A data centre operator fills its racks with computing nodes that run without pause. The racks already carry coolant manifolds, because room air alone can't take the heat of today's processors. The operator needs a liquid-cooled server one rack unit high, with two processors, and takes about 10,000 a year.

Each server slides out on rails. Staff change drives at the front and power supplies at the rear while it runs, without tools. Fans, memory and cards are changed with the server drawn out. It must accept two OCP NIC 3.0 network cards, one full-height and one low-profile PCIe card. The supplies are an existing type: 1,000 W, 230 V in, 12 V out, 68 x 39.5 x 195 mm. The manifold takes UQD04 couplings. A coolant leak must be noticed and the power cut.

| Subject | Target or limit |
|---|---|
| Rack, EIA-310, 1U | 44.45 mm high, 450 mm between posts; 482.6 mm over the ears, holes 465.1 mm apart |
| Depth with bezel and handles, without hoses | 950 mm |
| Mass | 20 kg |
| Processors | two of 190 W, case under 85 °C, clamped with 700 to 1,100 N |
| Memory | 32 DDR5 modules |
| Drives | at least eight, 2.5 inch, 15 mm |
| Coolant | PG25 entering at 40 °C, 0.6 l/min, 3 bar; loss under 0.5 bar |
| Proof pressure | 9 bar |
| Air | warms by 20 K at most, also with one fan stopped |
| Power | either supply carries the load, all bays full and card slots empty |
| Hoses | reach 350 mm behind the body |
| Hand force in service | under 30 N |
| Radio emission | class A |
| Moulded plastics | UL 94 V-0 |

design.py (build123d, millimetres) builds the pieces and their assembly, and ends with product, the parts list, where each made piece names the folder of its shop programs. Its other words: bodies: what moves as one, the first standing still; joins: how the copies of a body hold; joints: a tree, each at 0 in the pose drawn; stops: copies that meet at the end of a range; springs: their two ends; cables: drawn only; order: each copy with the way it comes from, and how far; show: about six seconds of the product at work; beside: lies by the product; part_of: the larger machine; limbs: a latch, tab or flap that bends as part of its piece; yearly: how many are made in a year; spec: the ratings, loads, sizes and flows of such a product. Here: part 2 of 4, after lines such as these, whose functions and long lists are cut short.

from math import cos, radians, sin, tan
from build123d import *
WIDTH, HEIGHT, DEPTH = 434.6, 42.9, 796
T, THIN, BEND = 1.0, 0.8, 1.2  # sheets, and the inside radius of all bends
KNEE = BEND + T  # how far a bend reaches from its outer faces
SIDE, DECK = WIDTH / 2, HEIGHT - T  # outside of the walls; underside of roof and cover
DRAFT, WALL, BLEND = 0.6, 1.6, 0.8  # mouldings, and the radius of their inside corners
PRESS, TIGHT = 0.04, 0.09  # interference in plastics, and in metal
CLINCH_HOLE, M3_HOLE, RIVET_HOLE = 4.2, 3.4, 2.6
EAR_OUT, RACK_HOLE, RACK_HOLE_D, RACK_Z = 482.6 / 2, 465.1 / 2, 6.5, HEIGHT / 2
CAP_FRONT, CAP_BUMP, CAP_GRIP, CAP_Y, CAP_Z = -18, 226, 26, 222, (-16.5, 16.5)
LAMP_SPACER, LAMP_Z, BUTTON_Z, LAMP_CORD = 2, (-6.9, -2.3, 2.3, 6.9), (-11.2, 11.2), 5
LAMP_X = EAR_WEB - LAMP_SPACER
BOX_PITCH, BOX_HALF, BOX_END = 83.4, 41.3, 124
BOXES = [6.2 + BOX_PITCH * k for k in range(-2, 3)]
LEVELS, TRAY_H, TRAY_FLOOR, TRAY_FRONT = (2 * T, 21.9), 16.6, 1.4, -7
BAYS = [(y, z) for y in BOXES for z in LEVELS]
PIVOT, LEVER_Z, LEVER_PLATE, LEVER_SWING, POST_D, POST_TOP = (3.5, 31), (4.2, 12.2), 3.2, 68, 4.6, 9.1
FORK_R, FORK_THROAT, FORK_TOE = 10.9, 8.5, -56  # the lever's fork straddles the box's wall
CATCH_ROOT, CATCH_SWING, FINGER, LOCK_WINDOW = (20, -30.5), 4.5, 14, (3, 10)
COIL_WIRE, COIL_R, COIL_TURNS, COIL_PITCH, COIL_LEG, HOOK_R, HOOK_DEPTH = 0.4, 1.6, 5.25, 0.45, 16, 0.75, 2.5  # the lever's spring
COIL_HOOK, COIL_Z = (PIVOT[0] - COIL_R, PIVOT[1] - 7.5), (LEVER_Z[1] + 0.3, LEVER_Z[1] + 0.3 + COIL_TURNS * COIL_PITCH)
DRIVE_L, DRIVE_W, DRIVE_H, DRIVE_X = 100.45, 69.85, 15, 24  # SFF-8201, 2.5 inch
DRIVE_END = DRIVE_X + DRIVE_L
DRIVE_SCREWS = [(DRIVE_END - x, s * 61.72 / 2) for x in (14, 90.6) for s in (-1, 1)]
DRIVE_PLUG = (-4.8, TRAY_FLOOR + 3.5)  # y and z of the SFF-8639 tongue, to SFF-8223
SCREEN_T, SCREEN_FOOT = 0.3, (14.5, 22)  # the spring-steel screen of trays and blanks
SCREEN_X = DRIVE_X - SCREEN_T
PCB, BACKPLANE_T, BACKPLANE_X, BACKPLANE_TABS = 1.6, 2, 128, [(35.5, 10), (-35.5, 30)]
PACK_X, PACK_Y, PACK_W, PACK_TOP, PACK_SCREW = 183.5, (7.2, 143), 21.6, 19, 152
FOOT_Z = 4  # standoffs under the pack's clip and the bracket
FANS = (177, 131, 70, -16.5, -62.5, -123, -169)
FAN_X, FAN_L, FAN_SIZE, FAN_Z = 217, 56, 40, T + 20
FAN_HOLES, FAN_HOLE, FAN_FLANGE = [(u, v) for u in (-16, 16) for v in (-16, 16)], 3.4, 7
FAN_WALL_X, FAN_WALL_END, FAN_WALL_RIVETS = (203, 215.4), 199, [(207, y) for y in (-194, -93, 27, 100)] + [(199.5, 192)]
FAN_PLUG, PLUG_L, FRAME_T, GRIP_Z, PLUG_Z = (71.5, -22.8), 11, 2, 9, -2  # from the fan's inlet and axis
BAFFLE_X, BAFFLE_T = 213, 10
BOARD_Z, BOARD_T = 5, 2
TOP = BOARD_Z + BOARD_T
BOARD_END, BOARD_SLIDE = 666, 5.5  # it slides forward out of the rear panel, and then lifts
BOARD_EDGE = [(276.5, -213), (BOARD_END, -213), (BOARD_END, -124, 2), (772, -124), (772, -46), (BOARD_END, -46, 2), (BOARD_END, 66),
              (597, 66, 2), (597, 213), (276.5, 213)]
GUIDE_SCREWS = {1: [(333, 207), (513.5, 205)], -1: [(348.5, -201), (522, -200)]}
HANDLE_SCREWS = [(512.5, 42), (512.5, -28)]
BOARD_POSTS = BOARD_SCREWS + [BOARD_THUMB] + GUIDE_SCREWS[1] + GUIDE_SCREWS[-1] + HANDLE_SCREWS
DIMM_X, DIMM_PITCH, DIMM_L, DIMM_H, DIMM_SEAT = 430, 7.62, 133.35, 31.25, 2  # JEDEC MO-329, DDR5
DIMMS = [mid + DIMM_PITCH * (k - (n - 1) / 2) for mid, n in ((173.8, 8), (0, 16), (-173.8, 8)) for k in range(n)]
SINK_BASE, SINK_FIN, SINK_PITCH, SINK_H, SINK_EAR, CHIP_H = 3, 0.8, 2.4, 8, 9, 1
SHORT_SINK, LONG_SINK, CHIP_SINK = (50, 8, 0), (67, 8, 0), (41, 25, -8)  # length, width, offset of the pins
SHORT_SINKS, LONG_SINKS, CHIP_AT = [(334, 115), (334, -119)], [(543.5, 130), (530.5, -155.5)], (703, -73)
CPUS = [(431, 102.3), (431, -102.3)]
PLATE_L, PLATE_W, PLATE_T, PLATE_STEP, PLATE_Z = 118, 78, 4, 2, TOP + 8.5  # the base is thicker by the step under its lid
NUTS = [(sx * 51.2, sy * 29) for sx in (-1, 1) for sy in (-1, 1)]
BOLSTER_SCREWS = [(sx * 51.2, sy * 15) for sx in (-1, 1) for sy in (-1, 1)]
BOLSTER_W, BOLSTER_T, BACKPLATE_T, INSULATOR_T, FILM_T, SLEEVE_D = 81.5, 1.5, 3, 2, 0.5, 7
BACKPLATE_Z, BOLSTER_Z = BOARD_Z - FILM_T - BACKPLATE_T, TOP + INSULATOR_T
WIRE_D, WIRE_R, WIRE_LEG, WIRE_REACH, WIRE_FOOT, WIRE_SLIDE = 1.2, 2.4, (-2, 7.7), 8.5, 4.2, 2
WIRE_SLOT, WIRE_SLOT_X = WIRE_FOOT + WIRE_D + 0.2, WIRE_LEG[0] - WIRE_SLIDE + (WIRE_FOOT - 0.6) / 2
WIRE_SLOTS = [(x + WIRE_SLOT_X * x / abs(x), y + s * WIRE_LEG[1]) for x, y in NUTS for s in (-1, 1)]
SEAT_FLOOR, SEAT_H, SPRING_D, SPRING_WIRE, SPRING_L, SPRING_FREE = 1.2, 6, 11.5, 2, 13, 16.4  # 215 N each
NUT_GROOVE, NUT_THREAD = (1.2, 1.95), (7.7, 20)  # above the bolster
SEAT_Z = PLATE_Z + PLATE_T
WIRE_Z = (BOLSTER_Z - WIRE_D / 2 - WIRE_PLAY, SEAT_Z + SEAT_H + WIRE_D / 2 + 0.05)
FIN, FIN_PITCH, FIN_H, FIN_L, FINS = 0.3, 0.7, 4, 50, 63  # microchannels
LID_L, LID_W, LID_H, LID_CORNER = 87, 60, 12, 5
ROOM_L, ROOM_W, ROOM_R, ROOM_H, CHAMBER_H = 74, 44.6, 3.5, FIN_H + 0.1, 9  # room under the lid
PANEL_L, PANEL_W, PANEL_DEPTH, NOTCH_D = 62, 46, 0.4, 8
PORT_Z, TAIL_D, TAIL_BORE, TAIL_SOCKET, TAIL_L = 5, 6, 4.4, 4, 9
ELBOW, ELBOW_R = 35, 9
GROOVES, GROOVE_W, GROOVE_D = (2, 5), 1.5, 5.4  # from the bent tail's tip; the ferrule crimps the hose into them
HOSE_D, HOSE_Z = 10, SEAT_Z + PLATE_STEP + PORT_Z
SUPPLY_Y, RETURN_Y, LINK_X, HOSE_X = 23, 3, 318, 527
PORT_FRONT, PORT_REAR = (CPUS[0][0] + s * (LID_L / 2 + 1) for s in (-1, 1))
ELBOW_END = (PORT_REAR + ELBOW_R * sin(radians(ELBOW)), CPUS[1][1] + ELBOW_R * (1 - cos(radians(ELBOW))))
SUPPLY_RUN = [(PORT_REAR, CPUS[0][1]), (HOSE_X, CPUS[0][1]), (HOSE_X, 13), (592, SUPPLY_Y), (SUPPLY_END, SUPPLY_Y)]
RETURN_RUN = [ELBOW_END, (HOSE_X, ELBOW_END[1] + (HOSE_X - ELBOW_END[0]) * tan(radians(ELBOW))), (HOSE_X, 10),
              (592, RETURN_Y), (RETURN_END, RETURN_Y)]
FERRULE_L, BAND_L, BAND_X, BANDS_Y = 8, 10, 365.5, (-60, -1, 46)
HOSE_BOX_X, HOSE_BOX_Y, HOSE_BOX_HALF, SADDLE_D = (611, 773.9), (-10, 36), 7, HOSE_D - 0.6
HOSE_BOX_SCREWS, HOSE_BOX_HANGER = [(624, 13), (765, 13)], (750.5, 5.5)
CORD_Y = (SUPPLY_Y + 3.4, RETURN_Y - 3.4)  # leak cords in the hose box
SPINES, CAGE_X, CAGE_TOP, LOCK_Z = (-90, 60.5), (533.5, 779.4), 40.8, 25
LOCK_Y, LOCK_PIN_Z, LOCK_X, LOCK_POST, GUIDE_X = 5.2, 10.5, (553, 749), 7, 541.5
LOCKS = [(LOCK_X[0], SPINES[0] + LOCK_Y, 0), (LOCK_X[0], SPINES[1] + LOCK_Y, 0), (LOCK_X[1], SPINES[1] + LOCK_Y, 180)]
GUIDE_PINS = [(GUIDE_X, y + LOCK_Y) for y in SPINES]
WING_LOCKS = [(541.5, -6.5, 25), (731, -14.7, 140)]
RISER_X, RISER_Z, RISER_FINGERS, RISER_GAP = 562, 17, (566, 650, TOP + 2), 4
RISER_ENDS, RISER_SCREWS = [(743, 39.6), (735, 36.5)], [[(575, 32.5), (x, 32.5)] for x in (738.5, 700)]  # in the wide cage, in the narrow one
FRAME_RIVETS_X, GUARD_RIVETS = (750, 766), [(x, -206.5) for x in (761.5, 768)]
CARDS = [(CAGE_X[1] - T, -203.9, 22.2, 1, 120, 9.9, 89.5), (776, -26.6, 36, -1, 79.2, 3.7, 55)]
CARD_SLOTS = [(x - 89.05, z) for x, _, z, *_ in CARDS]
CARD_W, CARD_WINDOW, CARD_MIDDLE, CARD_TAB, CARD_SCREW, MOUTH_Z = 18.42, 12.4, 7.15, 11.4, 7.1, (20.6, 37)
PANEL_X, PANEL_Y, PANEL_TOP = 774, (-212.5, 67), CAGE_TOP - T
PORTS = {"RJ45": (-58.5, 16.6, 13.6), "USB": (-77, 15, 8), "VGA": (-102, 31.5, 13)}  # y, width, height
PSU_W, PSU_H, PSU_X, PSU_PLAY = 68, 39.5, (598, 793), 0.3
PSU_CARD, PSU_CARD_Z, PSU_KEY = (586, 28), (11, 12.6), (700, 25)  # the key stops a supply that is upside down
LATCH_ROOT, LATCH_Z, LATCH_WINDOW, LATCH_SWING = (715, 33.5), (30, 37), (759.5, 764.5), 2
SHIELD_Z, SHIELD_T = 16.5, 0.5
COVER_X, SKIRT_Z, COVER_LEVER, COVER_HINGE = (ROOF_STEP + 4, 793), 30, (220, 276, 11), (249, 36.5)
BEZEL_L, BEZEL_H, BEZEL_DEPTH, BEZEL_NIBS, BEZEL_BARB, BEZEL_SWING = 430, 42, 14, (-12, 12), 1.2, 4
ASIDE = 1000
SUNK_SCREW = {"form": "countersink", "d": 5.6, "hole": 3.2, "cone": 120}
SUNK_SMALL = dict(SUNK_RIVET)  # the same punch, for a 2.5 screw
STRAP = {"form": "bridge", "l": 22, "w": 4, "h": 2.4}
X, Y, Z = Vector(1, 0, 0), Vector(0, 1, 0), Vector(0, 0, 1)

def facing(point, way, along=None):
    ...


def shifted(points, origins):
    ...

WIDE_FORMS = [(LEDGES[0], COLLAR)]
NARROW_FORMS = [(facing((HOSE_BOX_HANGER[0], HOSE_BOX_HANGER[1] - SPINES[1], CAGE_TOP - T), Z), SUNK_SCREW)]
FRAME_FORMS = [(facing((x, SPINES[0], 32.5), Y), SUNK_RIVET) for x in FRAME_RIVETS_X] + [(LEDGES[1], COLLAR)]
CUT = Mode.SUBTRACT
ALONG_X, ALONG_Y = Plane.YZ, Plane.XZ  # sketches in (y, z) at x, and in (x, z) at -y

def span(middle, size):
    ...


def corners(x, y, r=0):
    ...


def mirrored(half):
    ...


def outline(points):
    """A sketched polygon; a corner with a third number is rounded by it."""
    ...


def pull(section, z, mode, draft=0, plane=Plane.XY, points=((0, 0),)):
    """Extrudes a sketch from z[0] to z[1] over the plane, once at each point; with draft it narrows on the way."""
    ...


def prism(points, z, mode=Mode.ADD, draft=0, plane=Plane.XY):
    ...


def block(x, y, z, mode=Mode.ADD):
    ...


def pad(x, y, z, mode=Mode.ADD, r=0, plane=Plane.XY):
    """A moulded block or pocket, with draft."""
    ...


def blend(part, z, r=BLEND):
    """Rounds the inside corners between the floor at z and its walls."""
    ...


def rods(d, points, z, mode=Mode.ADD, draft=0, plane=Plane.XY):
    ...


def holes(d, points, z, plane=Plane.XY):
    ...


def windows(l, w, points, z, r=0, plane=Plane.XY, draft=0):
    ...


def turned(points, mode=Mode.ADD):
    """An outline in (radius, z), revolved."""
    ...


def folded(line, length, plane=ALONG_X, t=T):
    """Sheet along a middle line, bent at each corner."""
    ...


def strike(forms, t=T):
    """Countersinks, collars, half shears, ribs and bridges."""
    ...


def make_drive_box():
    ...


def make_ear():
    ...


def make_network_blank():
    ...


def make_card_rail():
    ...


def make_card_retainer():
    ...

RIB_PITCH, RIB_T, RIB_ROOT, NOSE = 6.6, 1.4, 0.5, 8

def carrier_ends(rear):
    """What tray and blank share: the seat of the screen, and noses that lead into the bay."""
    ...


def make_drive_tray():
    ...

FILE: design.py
def make_drive_lever():
    (x, y), face, hook, tip = PIVOT, TRAY_FRONT + 0.1, LOCK_WINDOW[0] + 0.1, CATCH_ROOT[1] + 1.3
    polar = lambda r, angle: (x + r * sin(radians(angle)), y + r * cos(radians(angle)))
    pocket, corner = tip + FINGER, (face, y + 3.2)
    with BuildPart() as lever:  # closing, its hook draws the tray in by the box's window; opening, its toe pushes off the box's edge
        prism([corner, (face, pocket), (0, pocket), (0, tip), (2.6, tip, 0.6), (2.6, y - 3), (x, y), polar(FORK_R, 90 - LEVER_SWING), polar(FORK_R, 10),
               (hook, y + FORK_R), (hook, y + FORK_THROAT), polar(FORK_THROAT, FORK_TOE / 2), polar(FORK_THROAT, FORK_TOE), polar(FORK_R, FORK_TOE)],
              (LEVER_Z[0], LEVER_Z[0] + LEVER_PLATE), draft=DRAFT)
        prism([corner, (face, pocket), (0, pocket), (0, tip), (2.6, tip, 0.6), (2.6, pocket + 2), (face + 2.4, pocket + 2), (face + 2.4, corner[1])],
              LEVER_Z, draft=DRAFT)
        pad(span(COIL_HOOK[0], 2.4), (COIL_HOOK[1] - 1.5, y - 2), LEVER_Z)
        rods(7.2, [PIVOT], LEVER_Z, draft=DRAFT)
        rods(POST_D + 0.2, [PIVOT], (LEVER_Z[0], POST_TOP + 0.2), CUT, DRAFT)
        holes(2.4, [PIVOT], LEVER_Z)
        holes(COIL_WIRE + 0.3, [COIL_HOOK], LEVER_Z)
    return lever.part


def make_lever_spring():
    (x, y), (low, high), r = PIVOT, COIL_Z, COIL_WIRE / 2
    with BuildPart() as spring:  # hooked in the lever, and leaning on a rib of the tray
        with BuildLine(mode=Mode.PRIVATE) as path:
            FilletPolyline((*COIL_HOOK, low - HOOK_DEPTH), (*COIL_HOOK, low), (x - COIL_R, y, low), radius=HOOK_R)
        tube(path.wire(), COIL_WIRE)
        rods(COIL_WIRE, [(y + COIL_R, high)], (x, x + COIL_LEG), plane=ALONG_X)
        rods(2 * (COIL_R + r) + 0.04, [PIVOT], (low - r - 0.02, high + r + 0.02))
        holes(2 * (COIL_R - r) - 0.04, [PIVOT], (0, TRAY_H))
    return spring.part


BLANK_ARM_Z, BLANK_PADDLE = (4, 12.6), 26


def make_drive_blank():
    z, front, root, barb, paddle = (TRAY_FLOOR, TRAY_H), TRAY_FRONT, CATCH_ROOT[0], LOCK_WINDOW[0] + 0.2, BLANK_PADDLE
    with BuildPart() as blank:  # a finger on each side pinches the arm's paddle toward the fixed one, and pulls
        prism([(front, -BOX_HALF), (0, -BOX_HALF), (0, -39.3), (66, -39.3), (66, 39.3), (root, 39.3), (root, 37.5), (3, 37.5), (3, paddle - 1),
               (front, paddle - 1)], (TRAY_FLOOR, 0), draft=DRAFT)
        prism([(front, -BOX_HALF), (0, -BOX_HALF), (0, -40), (root + 2, -40), (root + 2, -38.2), (0, -38.2), (0, -39.3), (front, -39.3)], z, draft=DRAFT)  # its shoulder stops on the box
        prism([(root + 1, 38.4), (root + 1, 40), (barb + 3.8, 40), (barb + 1, 41), (barb, 41), (barb, 40), (0.2, 40), (0.2, paddle + 1.8), (front + 1.4, paddle + 1.8),
               (front + 1.4, paddle + 2.8), (front, paddle + 2.8), (front, paddle), (2, paddle), (2, 38.4)], BLANK_ARM_Z, draft=DRAFT)
        pad((root, root + 2), (38, 40), z)
        for s in (-1, 1):
            pad((35, 66 - NOSE), (s * 38.2, s * 40), z)
        for k in range(-5, 4):  # grille; two ribs stand back for the fingers
            pad((0 if k in (1, 3) else front, 6), span(RIB_PITCH * k, RIB_T), z)
        carrier_ends(66)
    return blank.part


def make_drive_screen():
    x, plate, (foot, half) = SCREEN_X + SCREEN_T / 2, (SCREEN_X, DRIVE_X), SCREEN_FOOT
    with BuildPart() as screen:  # its wings press on the box, its fingers on the roof or the foot above, and its back earths the drive
        block(plate, span(0, 72), (TRAY_FLOOR + 0.2, TRAY_H))
        folded([(x, 3), (x, SCREEN_T / 2), (foot, SCREEN_T / 2)], span(0, 2 * half), ALONG_Y, SCREEN_T)
        for s in (-1, 1):
            folded([(x, s * 35), (x, s * 38.8), (x + 6.5, s * 40.35), (x + 9.5, s * 39.3)], (5.5, 15), Plane.XY, SCREEN_T)
        for y in (-18, -6, 6, 18):
            folded([(x, TRAY_H - 1), (x, TRAY_H + 1), (foot + 1.5, 20.1), (foot - 1, 19)], span(y, 6), ALONG_Y, SCREEN_T)
        windows(4.3, 3.8, [(5 * k, z) for k in range(-5, 6) for z in (4.7, 9.2, 13.7)], plate, 0.4, ALONG_X)
    return screen.part


BACKPLANE_Y, BACKPLANE_Z = (BOXES[0] - 40.5, BOXES[-1] + 40.5), (3.5, 38)
BACKPLANE_VENTS = [(y + DRIVE_PLUG[0], z, 44, h) for y in BOXES for z, h in ((17.4, 9), (34, 4))] + [
    (y + BOX_PITCH / 2 - 5, 20, 20, 10) for y in BOXES[:-1]]
BACKPLANE_SCREWS = shifted(BACKPLANE_TABS, [(y, 0) for y in BOXES])


def make_backplane():
    with BuildPart() as board:  # seen from the front, its x is -y
        prism(corners([-y for y in BACKPLANE_Y], BACKPLANE_Z), (0, BACKPLANE_T))
        for y, z, length, height in BACKPLANE_VENTS:
            windows(length, height, [(-y, z)], (0, BACKPLANE_T), 1)
        holes(M3_HOLE, [(-y, z) for y, z in BACKPLANE_SCREWS], (0, BACKPLANE_T))
    return board.part


# ---------------------------------------------------------------- fans

def make_fan_wall():
    (front, back), top = FAN_WALL_X, DECK - T
    with BuildPart() as wall:
        folded([(front, 1.5 * T), (back - T / 2, 1.5 * T), (back - T / 2, top), (front, top)], span(0, 2 * FAN_WALL_END), ALONG_Y)
        windows(8, 35.4, [(back, y) for y in FANS], (0, DECK))  # the fans' pins ride on these edges
        windows(30, 37.8, [(back, y) for y in FANS], (top - KNEE - 0.5, DECK))
        rods(13, FAN_WALL_RIVETS[-1:], (T, 2 * T))
        holes(RIVET_HOLE, FAN_WALL_RIVETS, (T, 2 * T))
    return wall.part


def make_air_strip():
    front, back = FAN_WALL_X
    with BuildPart() as strip:  # closes the fan wall against the cover
        prism(corners((front, back - 4), span(0, 2 * FAN_WALL_END), 1), (0, SHIELD_T))
        with Locations(*[(0, y + s * 9) for y in FANS for s in (-1, 1)]):
            block((back - 4, back), span(0, 5), (0, SHIELD_T))
    return strip.part


def make_fan_guard():
    top, grid = FAN_SIZE / 2 + THIN / 2, [8.4 * (k - 1.5) for k in range(4)]
    with BuildPart() as guard:
        folded([(-THIN / 2, -FAN_SIZE / 2), (-THIN / 2, top), (4.5, top)], span(0, FAN_SIZE), ALONG_Y, THIN)
        windows(7.4, 7.4, [(u, v) for u in grid for v in grid if abs(u * v) < 100], (-THIN, 0), 0.8, ALONG_X)
        holes(FAN_HOLE, FAN_HOLES, (-THIN, 0), ALONG_X)
    return guard.part


TONGUE, GRIP_BLEND = (5.6, 8), 1  # width and height of the cross that carries the grip, and the radius of its tips
TONGUE_X, BLADE = (FAN_L + FRAME_T, FAN_PLUG[0] + 4), (2.4, 5)
FRAME_RIVETS, FRAME_PEGS = FAN_HOLES[:2], FAN_HOLES[2:]


def make_fan_frame():
    y, half = FAN_PLUG[1], FAN_SIZE / 2
    with BuildPart() as frame:
        pad((y - 2.9, half), (-half, half), (FAN_L + FRAME_T, FAN_L), r=1, plane=ALONG_X)
        rods(37, [(0, 0)], (FAN_L, FAN_L + FRAME_T), CUT, DRAFT, ALONG_X)
        rods(FAN_HOLE - 0.2, FRAME_PEGS, (FAN_L, FAN_L - 2.9), plane=ALONG_X)
        holes(FAN_HOLE, FRAME_RIVETS, (FAN_L, FAN_L + FRAME_T), ALONG_X)
        pad(span(y, TONGUE[0]), span(GRIP_Z, 1.8), TONGUE_X, plane=ALONG_X)
        pad(span(y, 1.8), span(GRIP_Z, TONGUE[1]), TONGUE_X, plane=ALONG_X)
        fillet(frame.edges().group_by(Axis.X)[-1].sort_by_distance((TONGUE_X[1], y, GRIP_Z))[-4:], GRIP_BLEND)
        pad(span(y, BLADE[0]), span(PLUG_Z, BLADE[1]), TONGUE_X, plane=ALONG_X)
    return frame.part


def make_fan_grip():
    x, y = FAN_PLUG
    less, skirt = TIGHT + 2 * (x - 6.5 - TONGUE_X[0]) * tan(radians(DRAFT)), x + PLUG_L / 2
    with BuildPart() as grip:  # welded by ultrasound on the frame's cross; its skirt shuts the plug in
        pad(span(y, 10), span(GRIP_Z, 12), (skirt, x - 6.5), r=1.2, plane=ALONG_X)
        pad(span(y, 10), (PLUG_Z - 1, GRIP_Z + 6), (skirt, x + 7), r=1.2, plane=ALONG_X)
        pad(span(y, TONGUE[0] - less), span(GRIP_Z, TONGUE[1] - less), (x - 6.5, TONGUE_X[1]), CUT, 1.2, ALONG_X)
        fillet(grip.edges().filter_by_position(Axis.X, *span(TONGUE_X[1], 0.01)), GRIP_BLEND)
    return grip.part


def make_baffle():
    with BuildPart() as baffle:  # with an arch for cables
        prism([(-7.8, 0), (-4.5, 0), (-4.5, 9, 3), (4.5, 9, 3), (4.5, 0), (7.8, 0), (7.8, 40.5, 1), (-7.8, 40.5, 1)], (0, BAFFLE_T), plane=ALONG_X)
    return baffle.part


# ---------------------------------------------------------------- main board and what stands on it

def sink_pins(length, _, offset):
    return [(s * offset, s * (length - SINK_EAR) / 2) for s in (-1, 1)]

PUSH_PINS = (shifted(sink_pins(*SHORT_SINK), SHORT_SINKS) + shifted(sink_pins(*LONG_SINK), LONG_SINKS)
             + shifted([(y, -x) for x, y in sink_pins(*CHIP_SINK)], [CHIP_AT]))
PORT_PEGS = [(x, PORTS[name][0] + s * y) for name, x, y in (("RJ45", 762.5, 5.7), ("VGA", 767, 12.5)) for s in (-1, 1)]
BOARD_HOLES = {3.2: BOARD_POSTS + shifted(BOLSTER_SCREWS, CPUS) + PORT_PEGS, 3: PUSH_PINS, 4.5: shifted(NUTS, CPUS)}

def make_main_board():
    with BuildPart() as board:  # it carries power, fuses and supervision; the data lanes aren't laid
        prism(BOARD_EDGE, (0, BOARD_T))
        for d, points in BOARD_HOLES.items():
            holes(d, points, (0, BOARD_T))
        for x, y in GUIDE_PINS:  # slots for the risers' pins and posts
            prism(corners((x - 3, LOCK_X[0] + BOARD_SLIDE + 4), span(y, LOCK_POST + 1), 1), (0, BOARD_T), CUT)
    return board.part


def sink_fins(length):
    count = int((length - 2 * SINK_EAR) // SINK_PITCH) + 1
    return [SINK_PITCH * (k - (count - 1) / 2) for k in range(count)]


def make_sink(length, width, offset):
    with BuildPart() as sink:
        block(span(0, width), span(0, length), (0, SINK_BASE))
        with Locations(*[(0, y) for y in sink_fins(length)]):
            block(span(0, width), span(0, SINK_FIN), (SINK_BASE, SINK_BASE + SINK_H))
        holes(3, sink_pins(length, width, offset), (0, SINK_BASE))
    return sink.part


def make_cable_guide(side):
    (a, _), (b, _) = screws = GUIDE_SCREWS[side]
    with BuildPart() as guide:
        with BuildSketch() as foot:
            outline(corners((a - 20, b), (side * 205, side * 213), 2))
            with Locations(*screws):
                Circle(6)
        pull(foot, (0, 2), Mode.ADD)
        pad((356, 506), (side * 206.5, side * 208.5), (2, 29))
        blend(guide.part, 2, 1)
        holes(M3_HOLE, screws, (0, 2))
    return guide.part


def make_board_handle():
    (x, far), (_, near) = HANDLE_SCREWS
    mid, half = (far + near) / 2, (far - near) / 2 + 9
    with BuildPart() as handle:
        prism([(u, mid + v, r) for u, v, r in mirrored([(x - 6, half, 2), (x + 28, half, 2), (x + 28, half - 16, 2), (x + 9, half - 16, 2)])], (0, 2))
        bar = [(x + 1.5, half - 15, 1.5), (x + 5.7, half - 15, BLEND), (x + 5.7, half - 1, 0), (x + 8, half - 1, 0)]  # with a wing at each end
        prism([(u, mid + v, r) for u, v, r in mirrored(bar)], (2, 27), draft=DRAFT)
        blend(handle.part, 2)
        pad((x + 3.1, x + 6.4), (near + 7.6, far - 7.6), (0, 25), CUT, 1.2)
        blend(handle.part, 25)
        holes(M3_HOLE, HANDLE_SCREWS, (0, 2))
    return handle.part


def make_shield():
    with BuildPart() as shield:
        prism([(556.5, 79, 1), (597.5, 79, 1), (597.5, 213, 1), (571, 213, 1), (571, 165, 1), (556.5, 165, 1)], (0, SHIELD_T))
        windows(9, 13, [(587.5, 142)], (0, SHIELD_T), 1)
    return shield.part


def make_backplate(thickness=BACKPLATE_T, stud_hole=4, screw_hole=3):
    """The plate under a socket, or the film that keeps it off the board"""
    with BuildPart() as plate:
        prism(corners(span(0, PLATE_L), span(0, PLATE_W - 1), 5), (0, thickness))
        windows(30, 22, [(0, 0)], (0, thickness), 3)
        holes(stud_hole, NUTS, (0, thickness))
        if screw_hole:
            holes(screw_hole, BOLSTER_SCREWS, (0, thickness))
    return plate.part


def make_backplate_film():
    return make_backplate(FILM_T, 4.2, 3.2)


def make_bolster(thickness=BOLSTER_T, slot=(WIRE_SLOT, 1.8)):
    """The frame round a socket, or the insulator under it, which leaves room for the wires' feet"""
    z = (0, thickness)
    with BuildPart() as plate:
        prism(corners(span(0, PLATE_L), span(0, BOLSTER_W), 3), z)
        windows(84, 64, [(0, 0)], z, 2)
        holes(4.2, NUTS, z)
        holes(M3_HOLE, BOLSTER_SCREWS, z)
        windows(*slot, WIRE_SLOTS, z, 0.4)
    return plate.part


def make_insulator():
    return make_bolster(INSULATOR_T, (WIRE_SLOT + 2 * WIRE_SLIDE + 0.4, 2))


# ---------------------------------------------------------------- liquid loop

def make_plate_base():
    top = PLATE_T + PLATE_STEP
    with BuildPart() as base:
        block(span(0, PLATE_L), span(0, PLATE_W), (0, PLATE_T))
        prism(LID_OUTLINE, (PLATE_T, top))  # it stiffens the base against the coolant's pressure
        with GridLocations(0, FIN_PITCH, 1, FINS):
            block(span(0, FIN_L), span(0, FIN), (top, top + FIN_H))
        holes(SLEEVE_D + 0.4, NUTS, (0, PLATE_T))
        with BuildSketch():
            with Locations(*WIRE_SLOTS):
                SlotOverall(WIRE_SLOT, 2)
        extrude(amount=PLATE_T, mode=CUT)
    return base.part


LID_OUTLINE = mirrored([(-LID_L / 2, LID_W / 2 - LID_CORNER), (LID_CORNER - LID_L / 2, LID_W / 2), (LID_L / 2 - LID_CORNER, LID_W / 2),
                        (LID_L / 2, LID_W / 2 - LID_CORNER)])
CHAMBER_L = (ROOM_L - FIN_L) / 2
CHAMBERS, NOTCHES = [(s * (ROOM_L - CHAMBER_L) / 2, 0) for s in (-1, 1)], [(0, s * (LID_W / 2 + 2)) for s in (-1, 1)]


def make_plate_lid():
    floor = LID_L / 2 - TAIL_SOCKET
    with BuildPart() as lid:
        prism(LID_OUTLINE, (0, LID_H))
        holes(NOTCH_D, NOTCHES, (0, LID_H))
        windows(ROOM_L, ROOM_W, [(0, 0)], (0, ROOM_H), ROOM_R)
        windows(CHAMBER_L, ROOM_W, CHAMBERS, (0, CHAMBER_H), ROOM_R)
        windows(PANEL_L, PANEL_W, [(0, 0)], (LID_H - PANEL_DEPTH, LID_H), ROOM_R)
        for s in (-1, 1):
            holes(TAIL_BORE, [(0, PORT_Z)], (s * (ROOM_L / 2 - 1), s * LID_L / 2), ALONG_X)
            holes(TAIL_D + 0.1, [(0, PORT_Z)], (s * floor, s * LID_L / 2), ALONG_X)
            rods(TAIL_D + 0.1, [(0, PORT_Z)], (s * floor, s * (floor - 0.8)), CUT, 59, ALONG_X)  # the drill's point
    return lid.part


# The tail's outside in (radius, z); z = 0 is where the hose begins
BARBS = [(TAIL_D / 2, 0), (TAIL_D / 2, 3), (3.3, 3), (TAIL_D / 2, 4.5), (TAIL_D / 2, 6), (3.3, 6), (2.8, TAIL_L)]
TAIL_SIDE = [(TAIL_D / 2, -1 - TAIL_SOCKET), (TAIL_D / 2, -1), (4.5, -1), (4.5, 0), *BARBS]


def make_hose_tail():
    with BuildPart() as tail:
        turned([(TAIL_BORE / 2, -1 - TAIL_SOCKET), *TAIL_SIDE, (TAIL_BORE / 2, TAIL_L)])
    return tail.part


def tube(path, outer, inner=0):
    with BuildSketch(Plane(path @ 0, z_dir=path % 0)) as section:
        Circle(outer / 2)
        if inner:
            Circle(inner / 2, mode=CUT)
    sweep(section.sketch, path)


def make_bent_tail():
    groove = make_sleeve(TAIL_D + 1, GROOVE_D, GROOVE_W)
    with BuildPart() as tail:
        with BuildLine(mode=Mode.PRIVATE) as path:
            Line((-1 - TAIL_SOCKET, 0), (0, 0))
            bend = JernArc((0, 0), (1, 0), ELBOW_R, ELBOW)
            leg = PolarLine(bend @ 1, TAIL_L, ELBOW)
        tube(path.wire(), TAIL_D, TAIL_BORE)
        add([Plane(leg @ 1, z_dir=-(leg % 1)).offset(z) * groove for z in GROOVES], mode=CUT)
    return tail.part


def make_nut_seat():
    with BuildPart() as seat:
        pad(span(0, 15), span(0, 19.6), (0, SEAT_H), r=3)
        rods(SPRING_D + 0.5, [(0, 0)], (SEAT_H, SEAT_FLOOR), CUT, DRAFT)
        holes(SLEEVE_D + 0.4, [(0, 0)], (0, SEAT_FLOOR))
        windows(WIRE_SLOT, WIRE_D + 0.2, [(WIRE_SLOT_X, s * (WIRE_LEG[1] + 0.2)) for s in (-1, 1)], (SEAT_H, 0), 0.3, draft=DRAFT)  # the wire's legs pinch the seat
    return seat.part


def make_tilt_wire():
    (x, y), (foot, top) = WIRE_LEG, WIRE_Z
    side = [(x + WIRE_FOOT, foot), (x, foot), (x, top), (WIRE_REACH, top)]
    with BuildPart() as wire:  # slid outward, its feet hook under the bolster, and hold the plate down while the nuts are started
        with BuildLine(mode=Mode.PRIVATE) as path:
            FilletPolyline(*[(u, -y, z) for u, z in side], *[(u, y, z) for u, z in side[::-1]], radius=WIRE_R)
        tube(path.wire(), WIRE_D)
    return wire.part


def make_sleeve(outer, inner, length):
    with BuildPart() as sleeve:
        rods(outer, [(0, 0)], (0, length))
        holes(inner, [(0, 0)], (0, length))
    return sleeve.part


def make_hose_box(side):
    """Tray (side -1) and lid (side 1) that clamp the hoses, and bear on the rear panel against a pull; z = 0 is where they meet."""
    (x0, x1), (y0, y1), deep, floor = HOSE_BOX_X, HOSE_BOX_Y, side * HOSE_BOX_HALF, side * (HOSE_BOX_HALF - WALL)
    with BuildPart() as half:
        pad(HOSE_BOX_X, HOSE_BOX_Y, (0, deep), r=1.5)
        pad((x0 + 2, x1 - 2), (y0 + WALL, y1 - WALL), (0, floor), CUT, 1)
        rods(6, HOSE_BOX_SCREWS, (floor, 0), draft=DRAFT)
        blend(half.part, floor)
        holes(3.2 if side > 0 else 2.3, HOSE_BOX_SCREWS, (0, deep))
        holes(SADDLE_D, [(SUPPLY_Y, 0), (RETURN_Y, 0)], HOSE_BOX_X, ALONG_X)
        if side > 0:
            rods(6, [HOSE_BOX_HANGER], (deep, CAGE_TOP - T - HOSE_Z), draft=DRAFT)
            holes(2.5, [HOSE_BOX_HANGER], (floor, CAGE_TOP - HOSE_Z))
        else:
            for y in CORD_Y:  # notches for the leak cords
                pad((x0 - 1, x0 + 3.2), span(y, 2), (0, floor - 0.2), CUT)
    return half.part


# ---------------------------------------------------------------- risers

def fingers(points, angle, z):
    """U cuts that leave fingers under the cover's gasket."""
    with BuildSketch() as cut:
        outline([(-8, -2.8), (8, -2.8, 2.7), (8, 2.8, 2.7), (-8, 2.8), (-8, 1.6), (6.8, 1.6, 1.5), (6.8, -1.6, 1.5), (-8, -1.6)])
    for point in points:
        pull(cut, z, CUT, plane=Plane(point).rotated((0, 0, angle)))


def card_mouth(x, y, z, side, _, start, window):
    """The window for a card's ports, and the ledge that its bracket is screwed to."""
    folded([(x + T / 2, y + side * 6), (x + T / 2, y + side * T / 2), (x + CARD_TAB, y + side * T / 2)], MOUTH_Z, Plane.XY)
    windows(window, CARD_WINDOW, [(y + side * (start + window / 2), z + side * CARD_MIDDLE)], (x, x + T), 0.5, ALONG_X)


def make_riser_cage(wide):
    """The cage for a full-height card (wide), or the one for the hose box."""
    (front, rear), top, z = CAGE_X, CAGE_TOP - T / 2, (CAGE_TOP - T, CAGE_TOP)
    edge, root = -119.7 if wide else -77.3, rear - KNEE - 1.5
    plan = [(front, -5), (front, -16, 4), (571, -16, 6), (588 if wide else 600, -30.5, 6), (623, -30.5, 6), (697 if wide else 690.5, edge, 8)]
    plan += [(772, edge, 1), (772, -110), (root, -110)] if wide else [(root, edge)]
    rows = [5, 5, 6, 6, 7, 8] + [9] * 9 if wide else [5, 5, 6, 7, 8, 8, 9]
    locks = LOCK_X[:1] if wide else LOCK_X
    with BuildPart() as cage:
        folded([(-5, top), (-T / 2, top), (-T / 2, LOCK_Z + T / 2), (9.5, LOCK_Z + T / 2)], (front, PANEL_X - 2))
        prism(plan + [(root, -5)], z)
        folded([(root, top), (rear - T / 2, top), (rear - T / 2, MOUTH_Z[0] if wide else 32)], (5, 110 if wide else -edge), ALONG_Y)
        ends = [front, GUIDE_X - 4.5, LOCK_X[0] + 6] + [x + s * 6 for x in locks[1:] for s in (-1, 1)] + [PANEL_X]
        for gap in zip(ends[::2], ends[1::2]):
            block(gap, (-2, 10), (LOCK_Z, LOCK_Z + KNEE), CUT)
        windows(6, M3_HOLE, [(x, LOCK_Y) for x in locks], (LOCK_Z, LOCK_Z + T), 1.2)
        holes(4.3, [(GUIDE_X, LOCK_Y)], (LOCK_Z, LOCK_Z + T))
        holes(CLINCH_HOLE, RISER_SCREWS[not wide], (0, T), ALONG_Y)
        holes(4, [p[:2] for p in WING_LOCKS], z)
        windows(3.2, 4.3, [(709.5 + 4.5 * i, -32.5 - 5.55 * j) for j, count in enumerate(rows) for i in range(count)], z)
        fingers([(765.5, (-22.7 if wide else -28.8) - 15.35 * k) for k in range(6 if wide else 3)], 45, z)
        if wide:
            card_mouth(CARDS[0][0], CARDS[0][1] - SPINES[0], *CARDS[0][2:])
            block(span(CARD_SLOTS[1][0], 92), (-KNEE - 1, 0), (LOCK_Z, CAGE_TOP), CUT)  # the second slot stands through the spine
            holes(RIVET_HOLE, [(x, 32.5) for x in FRAME_RIVETS_X], (0, T), ALONG_Y)
            holes(RIVET_HOLE, [(x, y - SPINES[0]) for x, y in GUARD_RIVETS], z)
            windows(15, 20, [(746.5, -20)], z, 7.4)
            windows(18, 4, [(763.5, -9.3)], z, 1)
            holes(5, [(752.5, -98.5)], z)
        else:
            prism(corners(span(LOCK_X[1], 21), (-27, 5), 3), (33, CAGE_TOP), CUT)  # the rear handle folds into this notch
        strike(WIDE_FORMS if wide else NARROW_FORMS)
    return cage.part


def make_slot_frame():
    (x, tab, *_), spine, top, z = CARDS[1], SPINES[0], CAGE_TOP - T / 2, (CAGE_TOP - T, CAGE_TOP)
    near, far = spine + 5, tab - 4
    with BuildPart() as frame:  # riveted to the wide cage, it takes the low-profile card
        folded([(near, top), (spine + T / 2, top), (spine + T / 2, 28)], (735, PANEL_X - 2))
        prism([(735, near), (735, -79, 3), (767, far), (x - 2, far), (x - 2, near)], z)
        folded([(x - 2, top), (x + T / 2, top), (x + T / 2, MOUTH_Z[0])], (-near, -far), ALONG_Y)
        block((x, x + T), (spine - 2, near), MOUTH_Z)
        card_mouth(*CARDS[1])
        holes(3, [(763, -43)], z)
        holes(4, [(754, -68)], z)
        fingers([(749, -82)], 0, z)
        strike(FRAME_FORMS)
    return frame.part


def make_riser_board(wide):
    (end, top), (left, right, edge) = RISER_ENDS[not wide], RISER_FINGERS
    with BuildPart() as board:  # its y is the product's z
        prism([(RISER_X, RISER_Z), (left, RISER_Z, 1), (left, edge), (right, edge), (right, RISER_Z, 1), (end, RISER_Z), (end, top), (RISER_X, top)], (0, PCB))
        holes(3.2, RISER_SCREWS[not wide], (0, PCB))
    return board.part


def make_lock_handle():
    with BuildPart() as handle:
        for s in (-1, 1):
            prism([(1.7, -2, 0.5), (4.2, -2, 0.5), (4.2, 10, 1), (9, 10, 2), (9, 22, 4), (-9, 22, 4), (-9, 10, 2), (-4.2, 10, 1), (-4.2, -2, 0.5),
                   (-1.7, -2, 0.5), (-1.7, 2.8, 0.5), (1.7, 2.8, 0.5)], (0, s * 1.75))
        holes(1.55, [(0, 0)], span(0, 9), ALONG_X)
    return handle.part


# ---------------------------------------------------------------- bought parts

def make_turned(points):
    with BuildPart() as part:
        turned(points)
    return part.part


def make_block(x, y, z):
    with BuildPart() as part:
        block(x, y, z)
    return part.part


def make_pan_screw(d, length, washer=0):
    head, high = {2.9: (5.5, 2.4), 3: (5.6, 2.4), 5: (9.5, 3.7)}[d]
    with BuildPart() as screw:
        turned([(0, -length), (0.38 * d, -length), (d / 2, 0.12 * d - length), (d / 2, 0), (head / 2, 0), (head / 2, high, 0.55 * high), (0, high)])
        for size in ((0.55 * head, 0.8), (0.8, 0.55 * head)):
            windows(*size, [(0, 0)], (0.4 * high, high))
        if washer:
            rods(7, [(0, 0)], (-washer, 0))
    return screw.part


def make_flush_screw(length, d=3):
    head, key = {3: (SUNK_SCREW["d"], 2), 2.5: (SUNK_SMALL["d"], 1.5)}[d]
    with BuildPart() as screw:  # its 120 degree head lies flush in 1 mm sheet
        turned([(0, -length), (d / 2, -length), (d / 2, (d - head) / 2 / tan(radians(60))), (head / 2, 0), (0, 0)])
        prism([tuple(Vector(key / 2 / cos(radians(30)), 0).rotate(Axis.Z, 60 * k))[:2] for k in range(6)], (0, -1.2), CUT)
    return screw.part


def make_rivet():
    return make_turned([(0, -0.3), (1.5, -0.3), (1.7, 0), (2.5, 0), (1.25, -0.72), (1.25, -2 * T), (1.9, -2 * T), (1.9, -2 * T - 1.1, 0.5),
                        (1.25, -2 * T - 1.1), (1.25, -2 * T - 2), (0, -2 * T - 2)])


def make_push_rivet(head, grip):
    """Its barb closes on the way through the hole, and opens behind it."""
    r = FAN_HOLE / 2 - 0.05
    return make_turned(head + [(2.5, 0), (r, 0), (r, grip), (r + 0.4, grip), (r - 0.4, grip + 2.5), (0.9, grip + 2.5), (0.9, 1), (0, 1)])


def make_spring_pin(d, length):
    r = d / 2 + PRESS
    with BuildPart() as pin:  # it springs out against its hole
        turned([(0.3 * d, 0), (0.4 * d, 0), (r, 0.35), (r, length - 0.35), (0.4 * d, length), (0.3 * d, length)])
        block(span(0, 0.18), (0, -d), (0, length), CUT)
    return pin.part


def make_thumb_screw(length, wings):
    with BuildPart() as screw:  # the ferrule that keeps it captive isn't drawn
        turned([(0, -length), (1.5, -length), (1.5, 0), (3.5, 0), (3.5, 3), (5, 3), (5, 10, 1), (2.5, 10), (2.5, 8), (0, 8)])
        if wings:
            prism([(0, -10.5, 0.5), (3, -4), (3, 4), (0, 10.5, 0.5), (-3, 4), (-3, -4)], (3, 8))
    return screw.part


def make_lock_stud():
    with BuildPart() as stud:  # the ring that keeps it captive isn't drawn
        turned([(0, -5.5), (1.5, -5.5), (1.5, 0), (2.8, 0), (2.8, LOCK_PIN_Z - 3), (0, LOCK_PIN_Z - 3)])
        rods(1.5, [(0, -4.25)], span(0, 5), plane=ALONG_Y)
        prism([(-3.2, -3), (3.8, -3), (3.8, -1.75), (2, -1.75), (2, 2, 1.8), (-1.75, 2), (-1.75, 3.8), (-3.2, 3.8)], span(0, 3),
              plane=facing((0, 0, LOCK_PIN_Z), X))  # its ledges stop the handle flat and upright
        holes(1.5, [(0, LOCK_PIN_Z)], span(0, 3), ALONG_X)
    return stud.part


def make_lock_post(shank):
    """Receptacle of a quarter-turn stud, whose cross pin enters by a slot and turns to a stop; its spring and detent aren't drawn"""
    top, r, w = LOCK_Z - T, 2.8, 0.78
    with BuildPart() as post:
        turned(shank + [(LOCK_POST / 2, 0), (LOCK_POST / 2, top), (1.6, top), (1.6, top - 5), (0, top - 5)])
        block(span(0, 2 * r), span(0, 2 * w), (top - 4.3, top), CUT)
        for s in (-1, 1):
            prism([(s * w, -s * w), (s * w, s * r), (-s * r, s * r, r - w), (-s * r, -s * w)], (top - 4.3, top - 2.5), CUT)
    return post.part


def make_button():
    with BuildPart() as button:
        block(span(0, 4.5), span(0, 4.5), (0, 3.2))
        rods(2.5, [(0, 0)], (3.2, 7))
    return button.part

def make_network_socket():
    with BuildPart() as socket:  # OCP 4C+, astride the board's edge
        block((-4.5, 9), span(0, 70), span(0, 5.6))
        block((-4.5, 0), span(0, 70), span(0, BOARD_T), CUT)
        block((1.5, 9), span(0, 67), span(0, 1.7), CUT)
    return socket.part


def make_wing_lock():
    with BuildPart() as lock:
        turned([(1, -5), (1.8, -5), (2.4, -T), (1.95, -T), (1.95, 0), (3.2, 0), (3.2, 1, 0.5), (1, 1)])
        prism(corners((1.5, 7.5), span(0, 4), 1), (0, 1))
    return lock.part

def make_drive():
    y, z = DRIVE_PLUG
    with BuildPart() as drive:
        prism(corners((DRIVE_X, DRIVE_END), span(0, DRIVE_W), 1), (TRAY_FLOOR, TRAY_FLOOR + DRIVE_H))
        block((DRIVE_END - 5.5, DRIVE_END), span(y, 45), span(z, 5.8), CUT)
        block((DRIVE_END - 5.5, DRIVE_END - 0.3), span(y, 36), span(z, 1.3))
        holes(3, DRIVE_SCREWS, (TRAY_FLOOR, TRAY_FLOOR + 4.5))
    return drive.part


def make_socket(length, width, height, slot, depth, lead):
    """A connector body on z = 0, with a funnel that leads into its slot."""
    with BuildPart() as socket:
        block(span(0, length), span(0, width), (0, height))
        block(span(0, slot[0]), span(0, slot[1]), (height - depth, height), CUT)
        prism(corners(span(0, slot[0] + 2 * lead), span(0, slot[1] + 2 * lead)), (height, height - lead), CUT, 45)
    return socket.part


def make_energy_pack():
    with BuildPart() as pack:
        prism(corners(span(0, PACK_W), (T, PACK_TOP), 2), (-PACK_Y[0], -PACK_Y[1]), plane=ALONG_Y)
        block(span(0, 17.6), (PACK_Y[0] - 5, PACK_Y[0]), (T, 2 * T))
        block(span(0, 2.2), (PACK_Y[1] - 2.2, PACK_Y[1]), (T, PACK_TOP), CUT)
        windows(12, 26, [(2, PACK_Y[0] + 16)], (PACK_TOP - 0.5, PACK_TOP), 1)
    return pack.part


ROTORS_X = (12.5, FAN_L - 12.5)


def make_fan():
    centre = [(0, 0)]
    with BuildPart() as fan:
        rods(FAN_SIZE - 0.2, centre, (0, FAN_L), plane=ALONG_X)
        for x in ((0, FAN_FLANGE), span(FAN_L / 2, 10), (FAN_L - FAN_FLANGE, FAN_L)):
            prism(corners(span(0, FAN_SIZE), span(0, FAN_SIZE), 2), x, plane=ALONG_X)
        prism([(0, 18.7), (1.3, 20), (0, 20)], span(0, FAN_SIZE), CUT, plane=ALONG_Y)
        holes(37, centre, (0, FAN_L), ALONG_X)
        holes(FAN_HOLE, FAN_HOLES, (0, FAN_L), ALONG_X)
        rods(19, centre, span(FAN_L / 2, 10), plane=ALONG_X)
        for size in ((38, 1.5), (1.5, 38)):
            block(span(FAN_L / 2, 6), span(0, size[0]), span(0, size[1]))
        holes(3.1, centre, (0, FAN_L), ALONG_X)
    return fan.part


def make_rotor():
    with BuildPart() as rotor:
        rods(19, [(0, 0)], span(0, 20), plane=ALONG_X)
        rods(3, [(0, 0)], (10, 15), plane=ALONG_X)
        with Locations(*[Rot(X=72 * k) * Pos(Z=12.5) * Rot(Z=30) for k in range(5)]):
            Box(16, 1, 9.6)
    return rotor.part


def make_fan_plug():
    x, y = FAN_PLUG
    with BuildPart() as plug:
        block(span(x, PLUG_L), span(y, 7), (TOP + 2 - FAN_Z, PLUG_Z + 4.5))
        chamfer(plug.edges().group_by(Axis.Z)[0], 0.8)
        pad(span(y, BLADE[0] + 0.2), span(PLUG_Z, BLADE[1] + 0.2), TONGUE_X, CUT, plane=ALONG_X)
    return plug.part


DIMM_NOTCH_Z = DIMM_SEAT + 14.6


def make_dimm():
    with BuildPart() as dimm:
        block(span(0, DIMM_L), span(0, 1.27), (DIMM_SEAT, DIMM_SEAT + DIMM_H))
        with GridLocations(66, 0, 2, 1):  # the two rows of chips
            block(span(0, 56), span(0, 3), (DIMM_SEAT + 6, DIMM_SEAT + DIMM_H - 2))
        windows(4.2, 3, [(s * DIMM_L / 2, DIMM_NOTCH_Z) for s in (-1, 1)], (-1, 1), plane=ALONG_Y)
        windows(1.5, 7.6, [(1.45, DIMM_SEAT)], (-1, 1), plane=ALONG_Y)  # key
    return dimm.part


def make_dimm_socket():
    with BuildPart() as socket:
        block(span(0, 142), span(0, 6.4), (0, 6))
        block(span(0, DIMM_L + 0.2), span(0, 1.35), (DIMM_SEAT, 6), CUT)
        block(span(1.45, 1.3), span(0, 2), (0, DIMM_SEAT + 3.5))
    return socket.part


def make_dimm_latch():
    x, z = DIMM_L / 2, DIMM_NOTCH_Z - 1.5
    with BuildPart() as latch:
        prism([(x + 0.1, 6), (x + 2, 6), (x + 2, 22), (71, 24), (71, 27), (x + 0.1, 27), (x + 0.1, z + 2.5), (x - 0.6, z + 0.5), (x - 0.6, z), (x + 0.1, z)],
              span(0, 5), plane=ALONG_Y)
    return latch.part


def make_processor():
    with BuildPart() as chip:
        block(span(0, 77.5), span(0, 56.5), (4.5, 6))
        prism(corners(span(0, 70), span(0, 48), 3), (6, PLATE_Z - TOP))
    return chip.part


def make_plate_nut():
    head, r, (low, high), (start, end) = SEAT_Z + SEAT_FLOOR + SPRING_L - BOLSTER_Z - BOLSTER_T, SLEEVE_D / 2, NUT_GROOVE, NUT_THREAD
    with BuildPart() as nut:  # its sleeve stops on the bolster, so the spring sets the load; a clip in its groove keeps it in the plate
        turned([(2.2, 0), (r, 0), (r, low), (3, low), (3, high), (r, high), (r, head), (5.5, head), (5.5, head + 1.2), (4.2, head + 1.2),
                (4.2, head + 4.5, 0.6), (0, head + 4.5), (0, end), (2, end), (2, start), (2.2, start)])
        prism([tuple(Vector(2.8, 0).rotate(Axis.Z, 60 * k))[:2] for k in range(6)], (head + 1.5, head + 4.5), CUT)  # six lobes
    return nut.part


def make_nut_clip():
    with BuildPart() as clip:  # DIN 6799
        turned(corners((3, 6), (0, 0.7)))
        block((0, 6), span(0, 5.2), (0, 0.7), CUT)
    return clip.part


def make_hose(run, radius):
    with BuildPart() as hose:
        with BuildLine(mode=Mode.PRIVATE) as path:
            FilletPolyline(*run, radius=radius)
        tube(path.wire(), HOSE_D, TAIL_D)
    return hose.part


def make_coupling(plug):
    """UQD04 plug or socket with a hose tail; the valves inside aren't drawn"""
    tip = 42
    nose = [(8, 0), (8, tip - 29.4), (7.7, tip - 29.4), (7.7, tip - 25.7), (5.7, tip - 25.7), (5.7, tip - 21.5), (7.7, tip - 21), (7.7, tip - 19),
            (5.535, tip - 16.1), (5.535, tip - 1), (5, tip), (TAIL_BORE / 2, tip)]
    sleeve = [(8, 0), (8, 14), (11, 14), (11, tip + 4, 1), (7.8, tip + 4), (7.8, tip - 9.3), (5.57, tip - 10.3), (5.57, tip - 25.5), (TAIL_BORE / 2, tip - 25.5)]
    return make_turned([(TAIL_BORE / 2, -TAIL_L)] + [(r, -z) for r, z in BARBS[::-1]] + (nose if plug else sleeve))


PSU_FAN_Y = -12


def make_supply():
    (front, rear), z = PSU_X, (T, T + PSU_H)
    with BuildPart() as supply:
        prism(corners(span(0, PSU_W), z, 1), PSU_X, plane=ALONG_X)
        block((PSU_CARD[0], front), span(0, 2 * PSU_CARD[1]), PSU_CARD_Z)
        block((front, PSU_KEY[0] + 13), span(PSU_KEY[1], STRAP["w"] + 1.6), (T, T + STRAP["h"] + 0.4), CUT)
        block((rear - 33, rear), span(PSU_FAN_Y, 40), (T + 1, z[1]), CUT)
        block((LATCH_ROOT[0], rear), (29, PSU_W / 2), (LATCH_Z[0] - 0.3, LATCH_Z[1] + 0.3), CUT)
        block((rear - 18, rear), span(20, 16.3), span(16, 24.25), CUT)  # IEC 60320 C14
        for y, pin_z, length in ((22, 9, 12), (22, 23, 12), (18, 16, 15)):
            block((rear - 18, rear - 18 + length), span(y, 4), span(pin_z, 2))
    return supply.part


def make_supply_fan():
    rear = PSU_X[1]
    with BuildPart() as fan:  # with the supply's handle
        block((rear - 33, rear), span(PSU_FAN_Y, 40), (T + 1, T + PSU_H))
        rods(35, [(PSU_FAN_Y, 21)], (rear - 2, rear), CUT, plane=ALONG_X)
        prism([(rear, PSU_FAN_Y - 20), (rear + 25, PSU_FAN_Y - 20, 4), (rear + 25, PSU_FAN_Y + 20, 4), (rear, PSU_FAN_Y + 20)], (32, 38))
        block((rear, rear + 16), span(PSU_FAN_Y, 32), (32, 38), CUT)
    return fan.part


def make_supply_latch():
    (root, y), (a, b), rear = LATCH_ROOT, LATCH_WINDOW, PSU_X[1]
    with BuildPart() as latch:
        prism([(root, y - 0.4), (rear + 2, y - 0.4), (rear + 4, y - 3), (rear + 13, y - 3), (rear + 13, y - 11, 2), (rear + 27, y - 11, 2), (rear + 27, y - 1.5),
               (rear + 4.5, y - 1.5), (rear + 2.5, y + 0.4), (b - 0.2, y + 0.4), (b - 0.2, y + 1.7), (b - 1, y + 1.7), (a + 0.3, y + 0.4), (root, y + 0.4)], LATCH_Z)
    return latch.part


# ---------------------------------------------------------------- assembly

def at(points, z=0):
    return [Pos(p[0], p[1], z) for p in points]


def toward(point, way):
    return facing(point, way).location


def heads(forms, kind):
    """Where flush heads lie: on the open side of their countersinks."""
    return [plane.offset(T).location for plane, f in forms if f is kind]


def rail_place(x, y, s):
    return Pos(x, y, T) * Rot(Z=90 - 90 * s)


BAY_AT = [Pos(0, y, z) for y, z in BAYS[::-1]]
FAN_AT = [Pos(FAN_X, y, FAN_Z) for y in FANS]
NUT_AT = [Pos(cx + x, cy + y) * Rot(Z=0 if x > 0 else 180) for cx, cy in CPUS for x, y in NUTS]
DIMM_AT = [Pos(DIMM_X, y, TOP) for y in DIMMS]
EAR_AT = [Pos(Z=RACK_Z), Pos(Z=RACK_Z) * Rot(X=180)]
ELBOW_WAY = X.rotate(Axis.Z, ELBOW)
TAIL_AT = [toward((PORT_REAR, CPUS[0][1], HOSE_Z), X)] + [toward((PORT_FRONT, y, HOSE_Z), -X) for _, y in CPUS]
COUPLING_AT = [toward((*run[-1], HOSE_Z), X) for run in (SUPPLY_RUN, RETURN_RUN)]
FERRULE_AT = TAIL_AT + [facing((*ELBOW_END, HOSE_Z), ELBOW_WAY, Z).location] + [p * Pos(Z=-FERRULE_L) for p in COUPLING_AT]
BAND_AT = [toward((BAND_X, y, HOSE_Z), X) for _, y in CPUS] + [toward((LINK_X, y, HOSE_Z), Y) for y in BANDS_Y]
BAND_AT += [toward((HOSE_X, 61, HOSE_Z), Y), toward((596, SUPPLY_Y, HOSE_Z), X), toward((HOSE_X, -48, HOSE_Z), Y), toward((596, RETURN_Y, HOSE_Z), X)]
LOCK_AT = [Pos(x, y, LOCK_Z + T) * Rot(Z=turn) for x, y, turn in LOCKS]
RISER_AT = [toward((0, y - RISER_GAP, 0), -Y) for y in SPINES]
CARD_AT = [Pos(x, y, z + side * CARD_MIDDLE) * Rot(X=90 - 90 * side) for x, y, z, side, *_ in CARDS]
LAMP_AT = facing((LAMP_X, -CAP_Y, RACK_Z), -X, -Y).location
COVER_AT, BEZEL_AT = Pos(ASIDE + COVER_X[1], 0, HEIGHT) * Rot(Y=180), Pos(ASIDE + BEZEL_L * 0.8, -120, T) * Rot(Z=90)

if __name__ == "__main__":
    drive_box, ear, rail, retainer, net_blank = make_drive_box(), make_ear(), make_card_rail(), make_card_retainer(), make_network_blank()
    tray, lever, lever_spring, drive_blank, drive = make_drive_tray(), make_drive_lever(), make_lever_spring(), make_drive_blank(), make_drive()
    screen, button, net_socket, film, insulator = make_drive_screen(), make_button(), make_network_socket(), make_backplate_film(), make_insulator()
    fan, rotor, guard, frame, grip, fan_plug = make_fan(), make_rotor(), make_fan_guard(), make_fan_frame(), make_fan_grip(), make_fan_plug()
    short_sink, long_sink, baffle = make_sink(*SHORT_SINK), make_sink(*LONG_SINK), make_baffle()
    backplate, bolster, base, lid, tail = make_backplate(), make_bolster(), make_plate_base(), make_plate_lid(), make_hose_tail()
    seat, wire, nut, nut_clip, processor = make_nut_seat(), make_tilt_wire(), make_plate_nut(), make_nut_clip(), make_processor()
    dimm, dimm_socket, dimm_latch = make_dimm(), make_dimm_socket(), make_dimm_latch()
    lock_handle, lock_stud, wing_lock = make_lock_handle(), make_lock_stud(), make_wing_lock()
    supply, supply_fan, supply_latch = make_supply(), make_supply_fan(), make_supply_latch()
    rivet, drive_screw, ear_screw, filler_screw = make_rivet(), *map(make_flush_screw, (4.5, 6, 8))
    screw_4, screw_5, screw_6, screw_8 = (make_pan_screw(3, length) for length in (4, 5, 6, 8))
    rail_screw, washer_screw, spring_pin = make_flush_screw(6, 2.5), make_pan_screw(3, 10, washer=1), make_spring_pin(1.5, 8)
    spacer, bumper = make_sleeve(6, 3.2, LAMP_SPACER), make_turned([(0, 0), (6, 0), (5.05, T - BOARD_Z), (0, T - BOARD_Z)])
    rack_screw, keeper, box_screw = make_pan_screw(5, 16), make_sleeve(9, 4.9, 0.5), make_pan_screw(2.9, 13)
    low_standoff, standoff = (make_sleeve(CLINCH_HOLE, 3, length) for length in (FOOT_Z, BOARD_Z))
    cap_screw = make_turned([(0, -12), (1.5, -12), (1.5, -1.86), (3.36, 0), (1.1, 0), (1.1, -1.1), (0, -1.1)])
    spring = make_sleeve(SPRING_D, SPRING_D - 2 * SPRING_WIRE, SPRING_L)
    ferrule, band = make_sleeve(11.4, HOSE_D - 0.7, FERRULE_L), make_sleeve(11.4, HOSE_D - 0.1, BAND_L)  # as crimped
    fan_pin = make_push_rivet([(0, -3.4), (2.5, -3.4), (2.5, -2.1), (1.5, -2.1), (1.5, -0.6), (2.5, -0.6)], THIN + FAN_FLANGE)
    frame_rivet = make_push_rivet([(0, -0.8), (2.5, -0.8, 0.4)], FRAME_T + FAN_FLANGE)
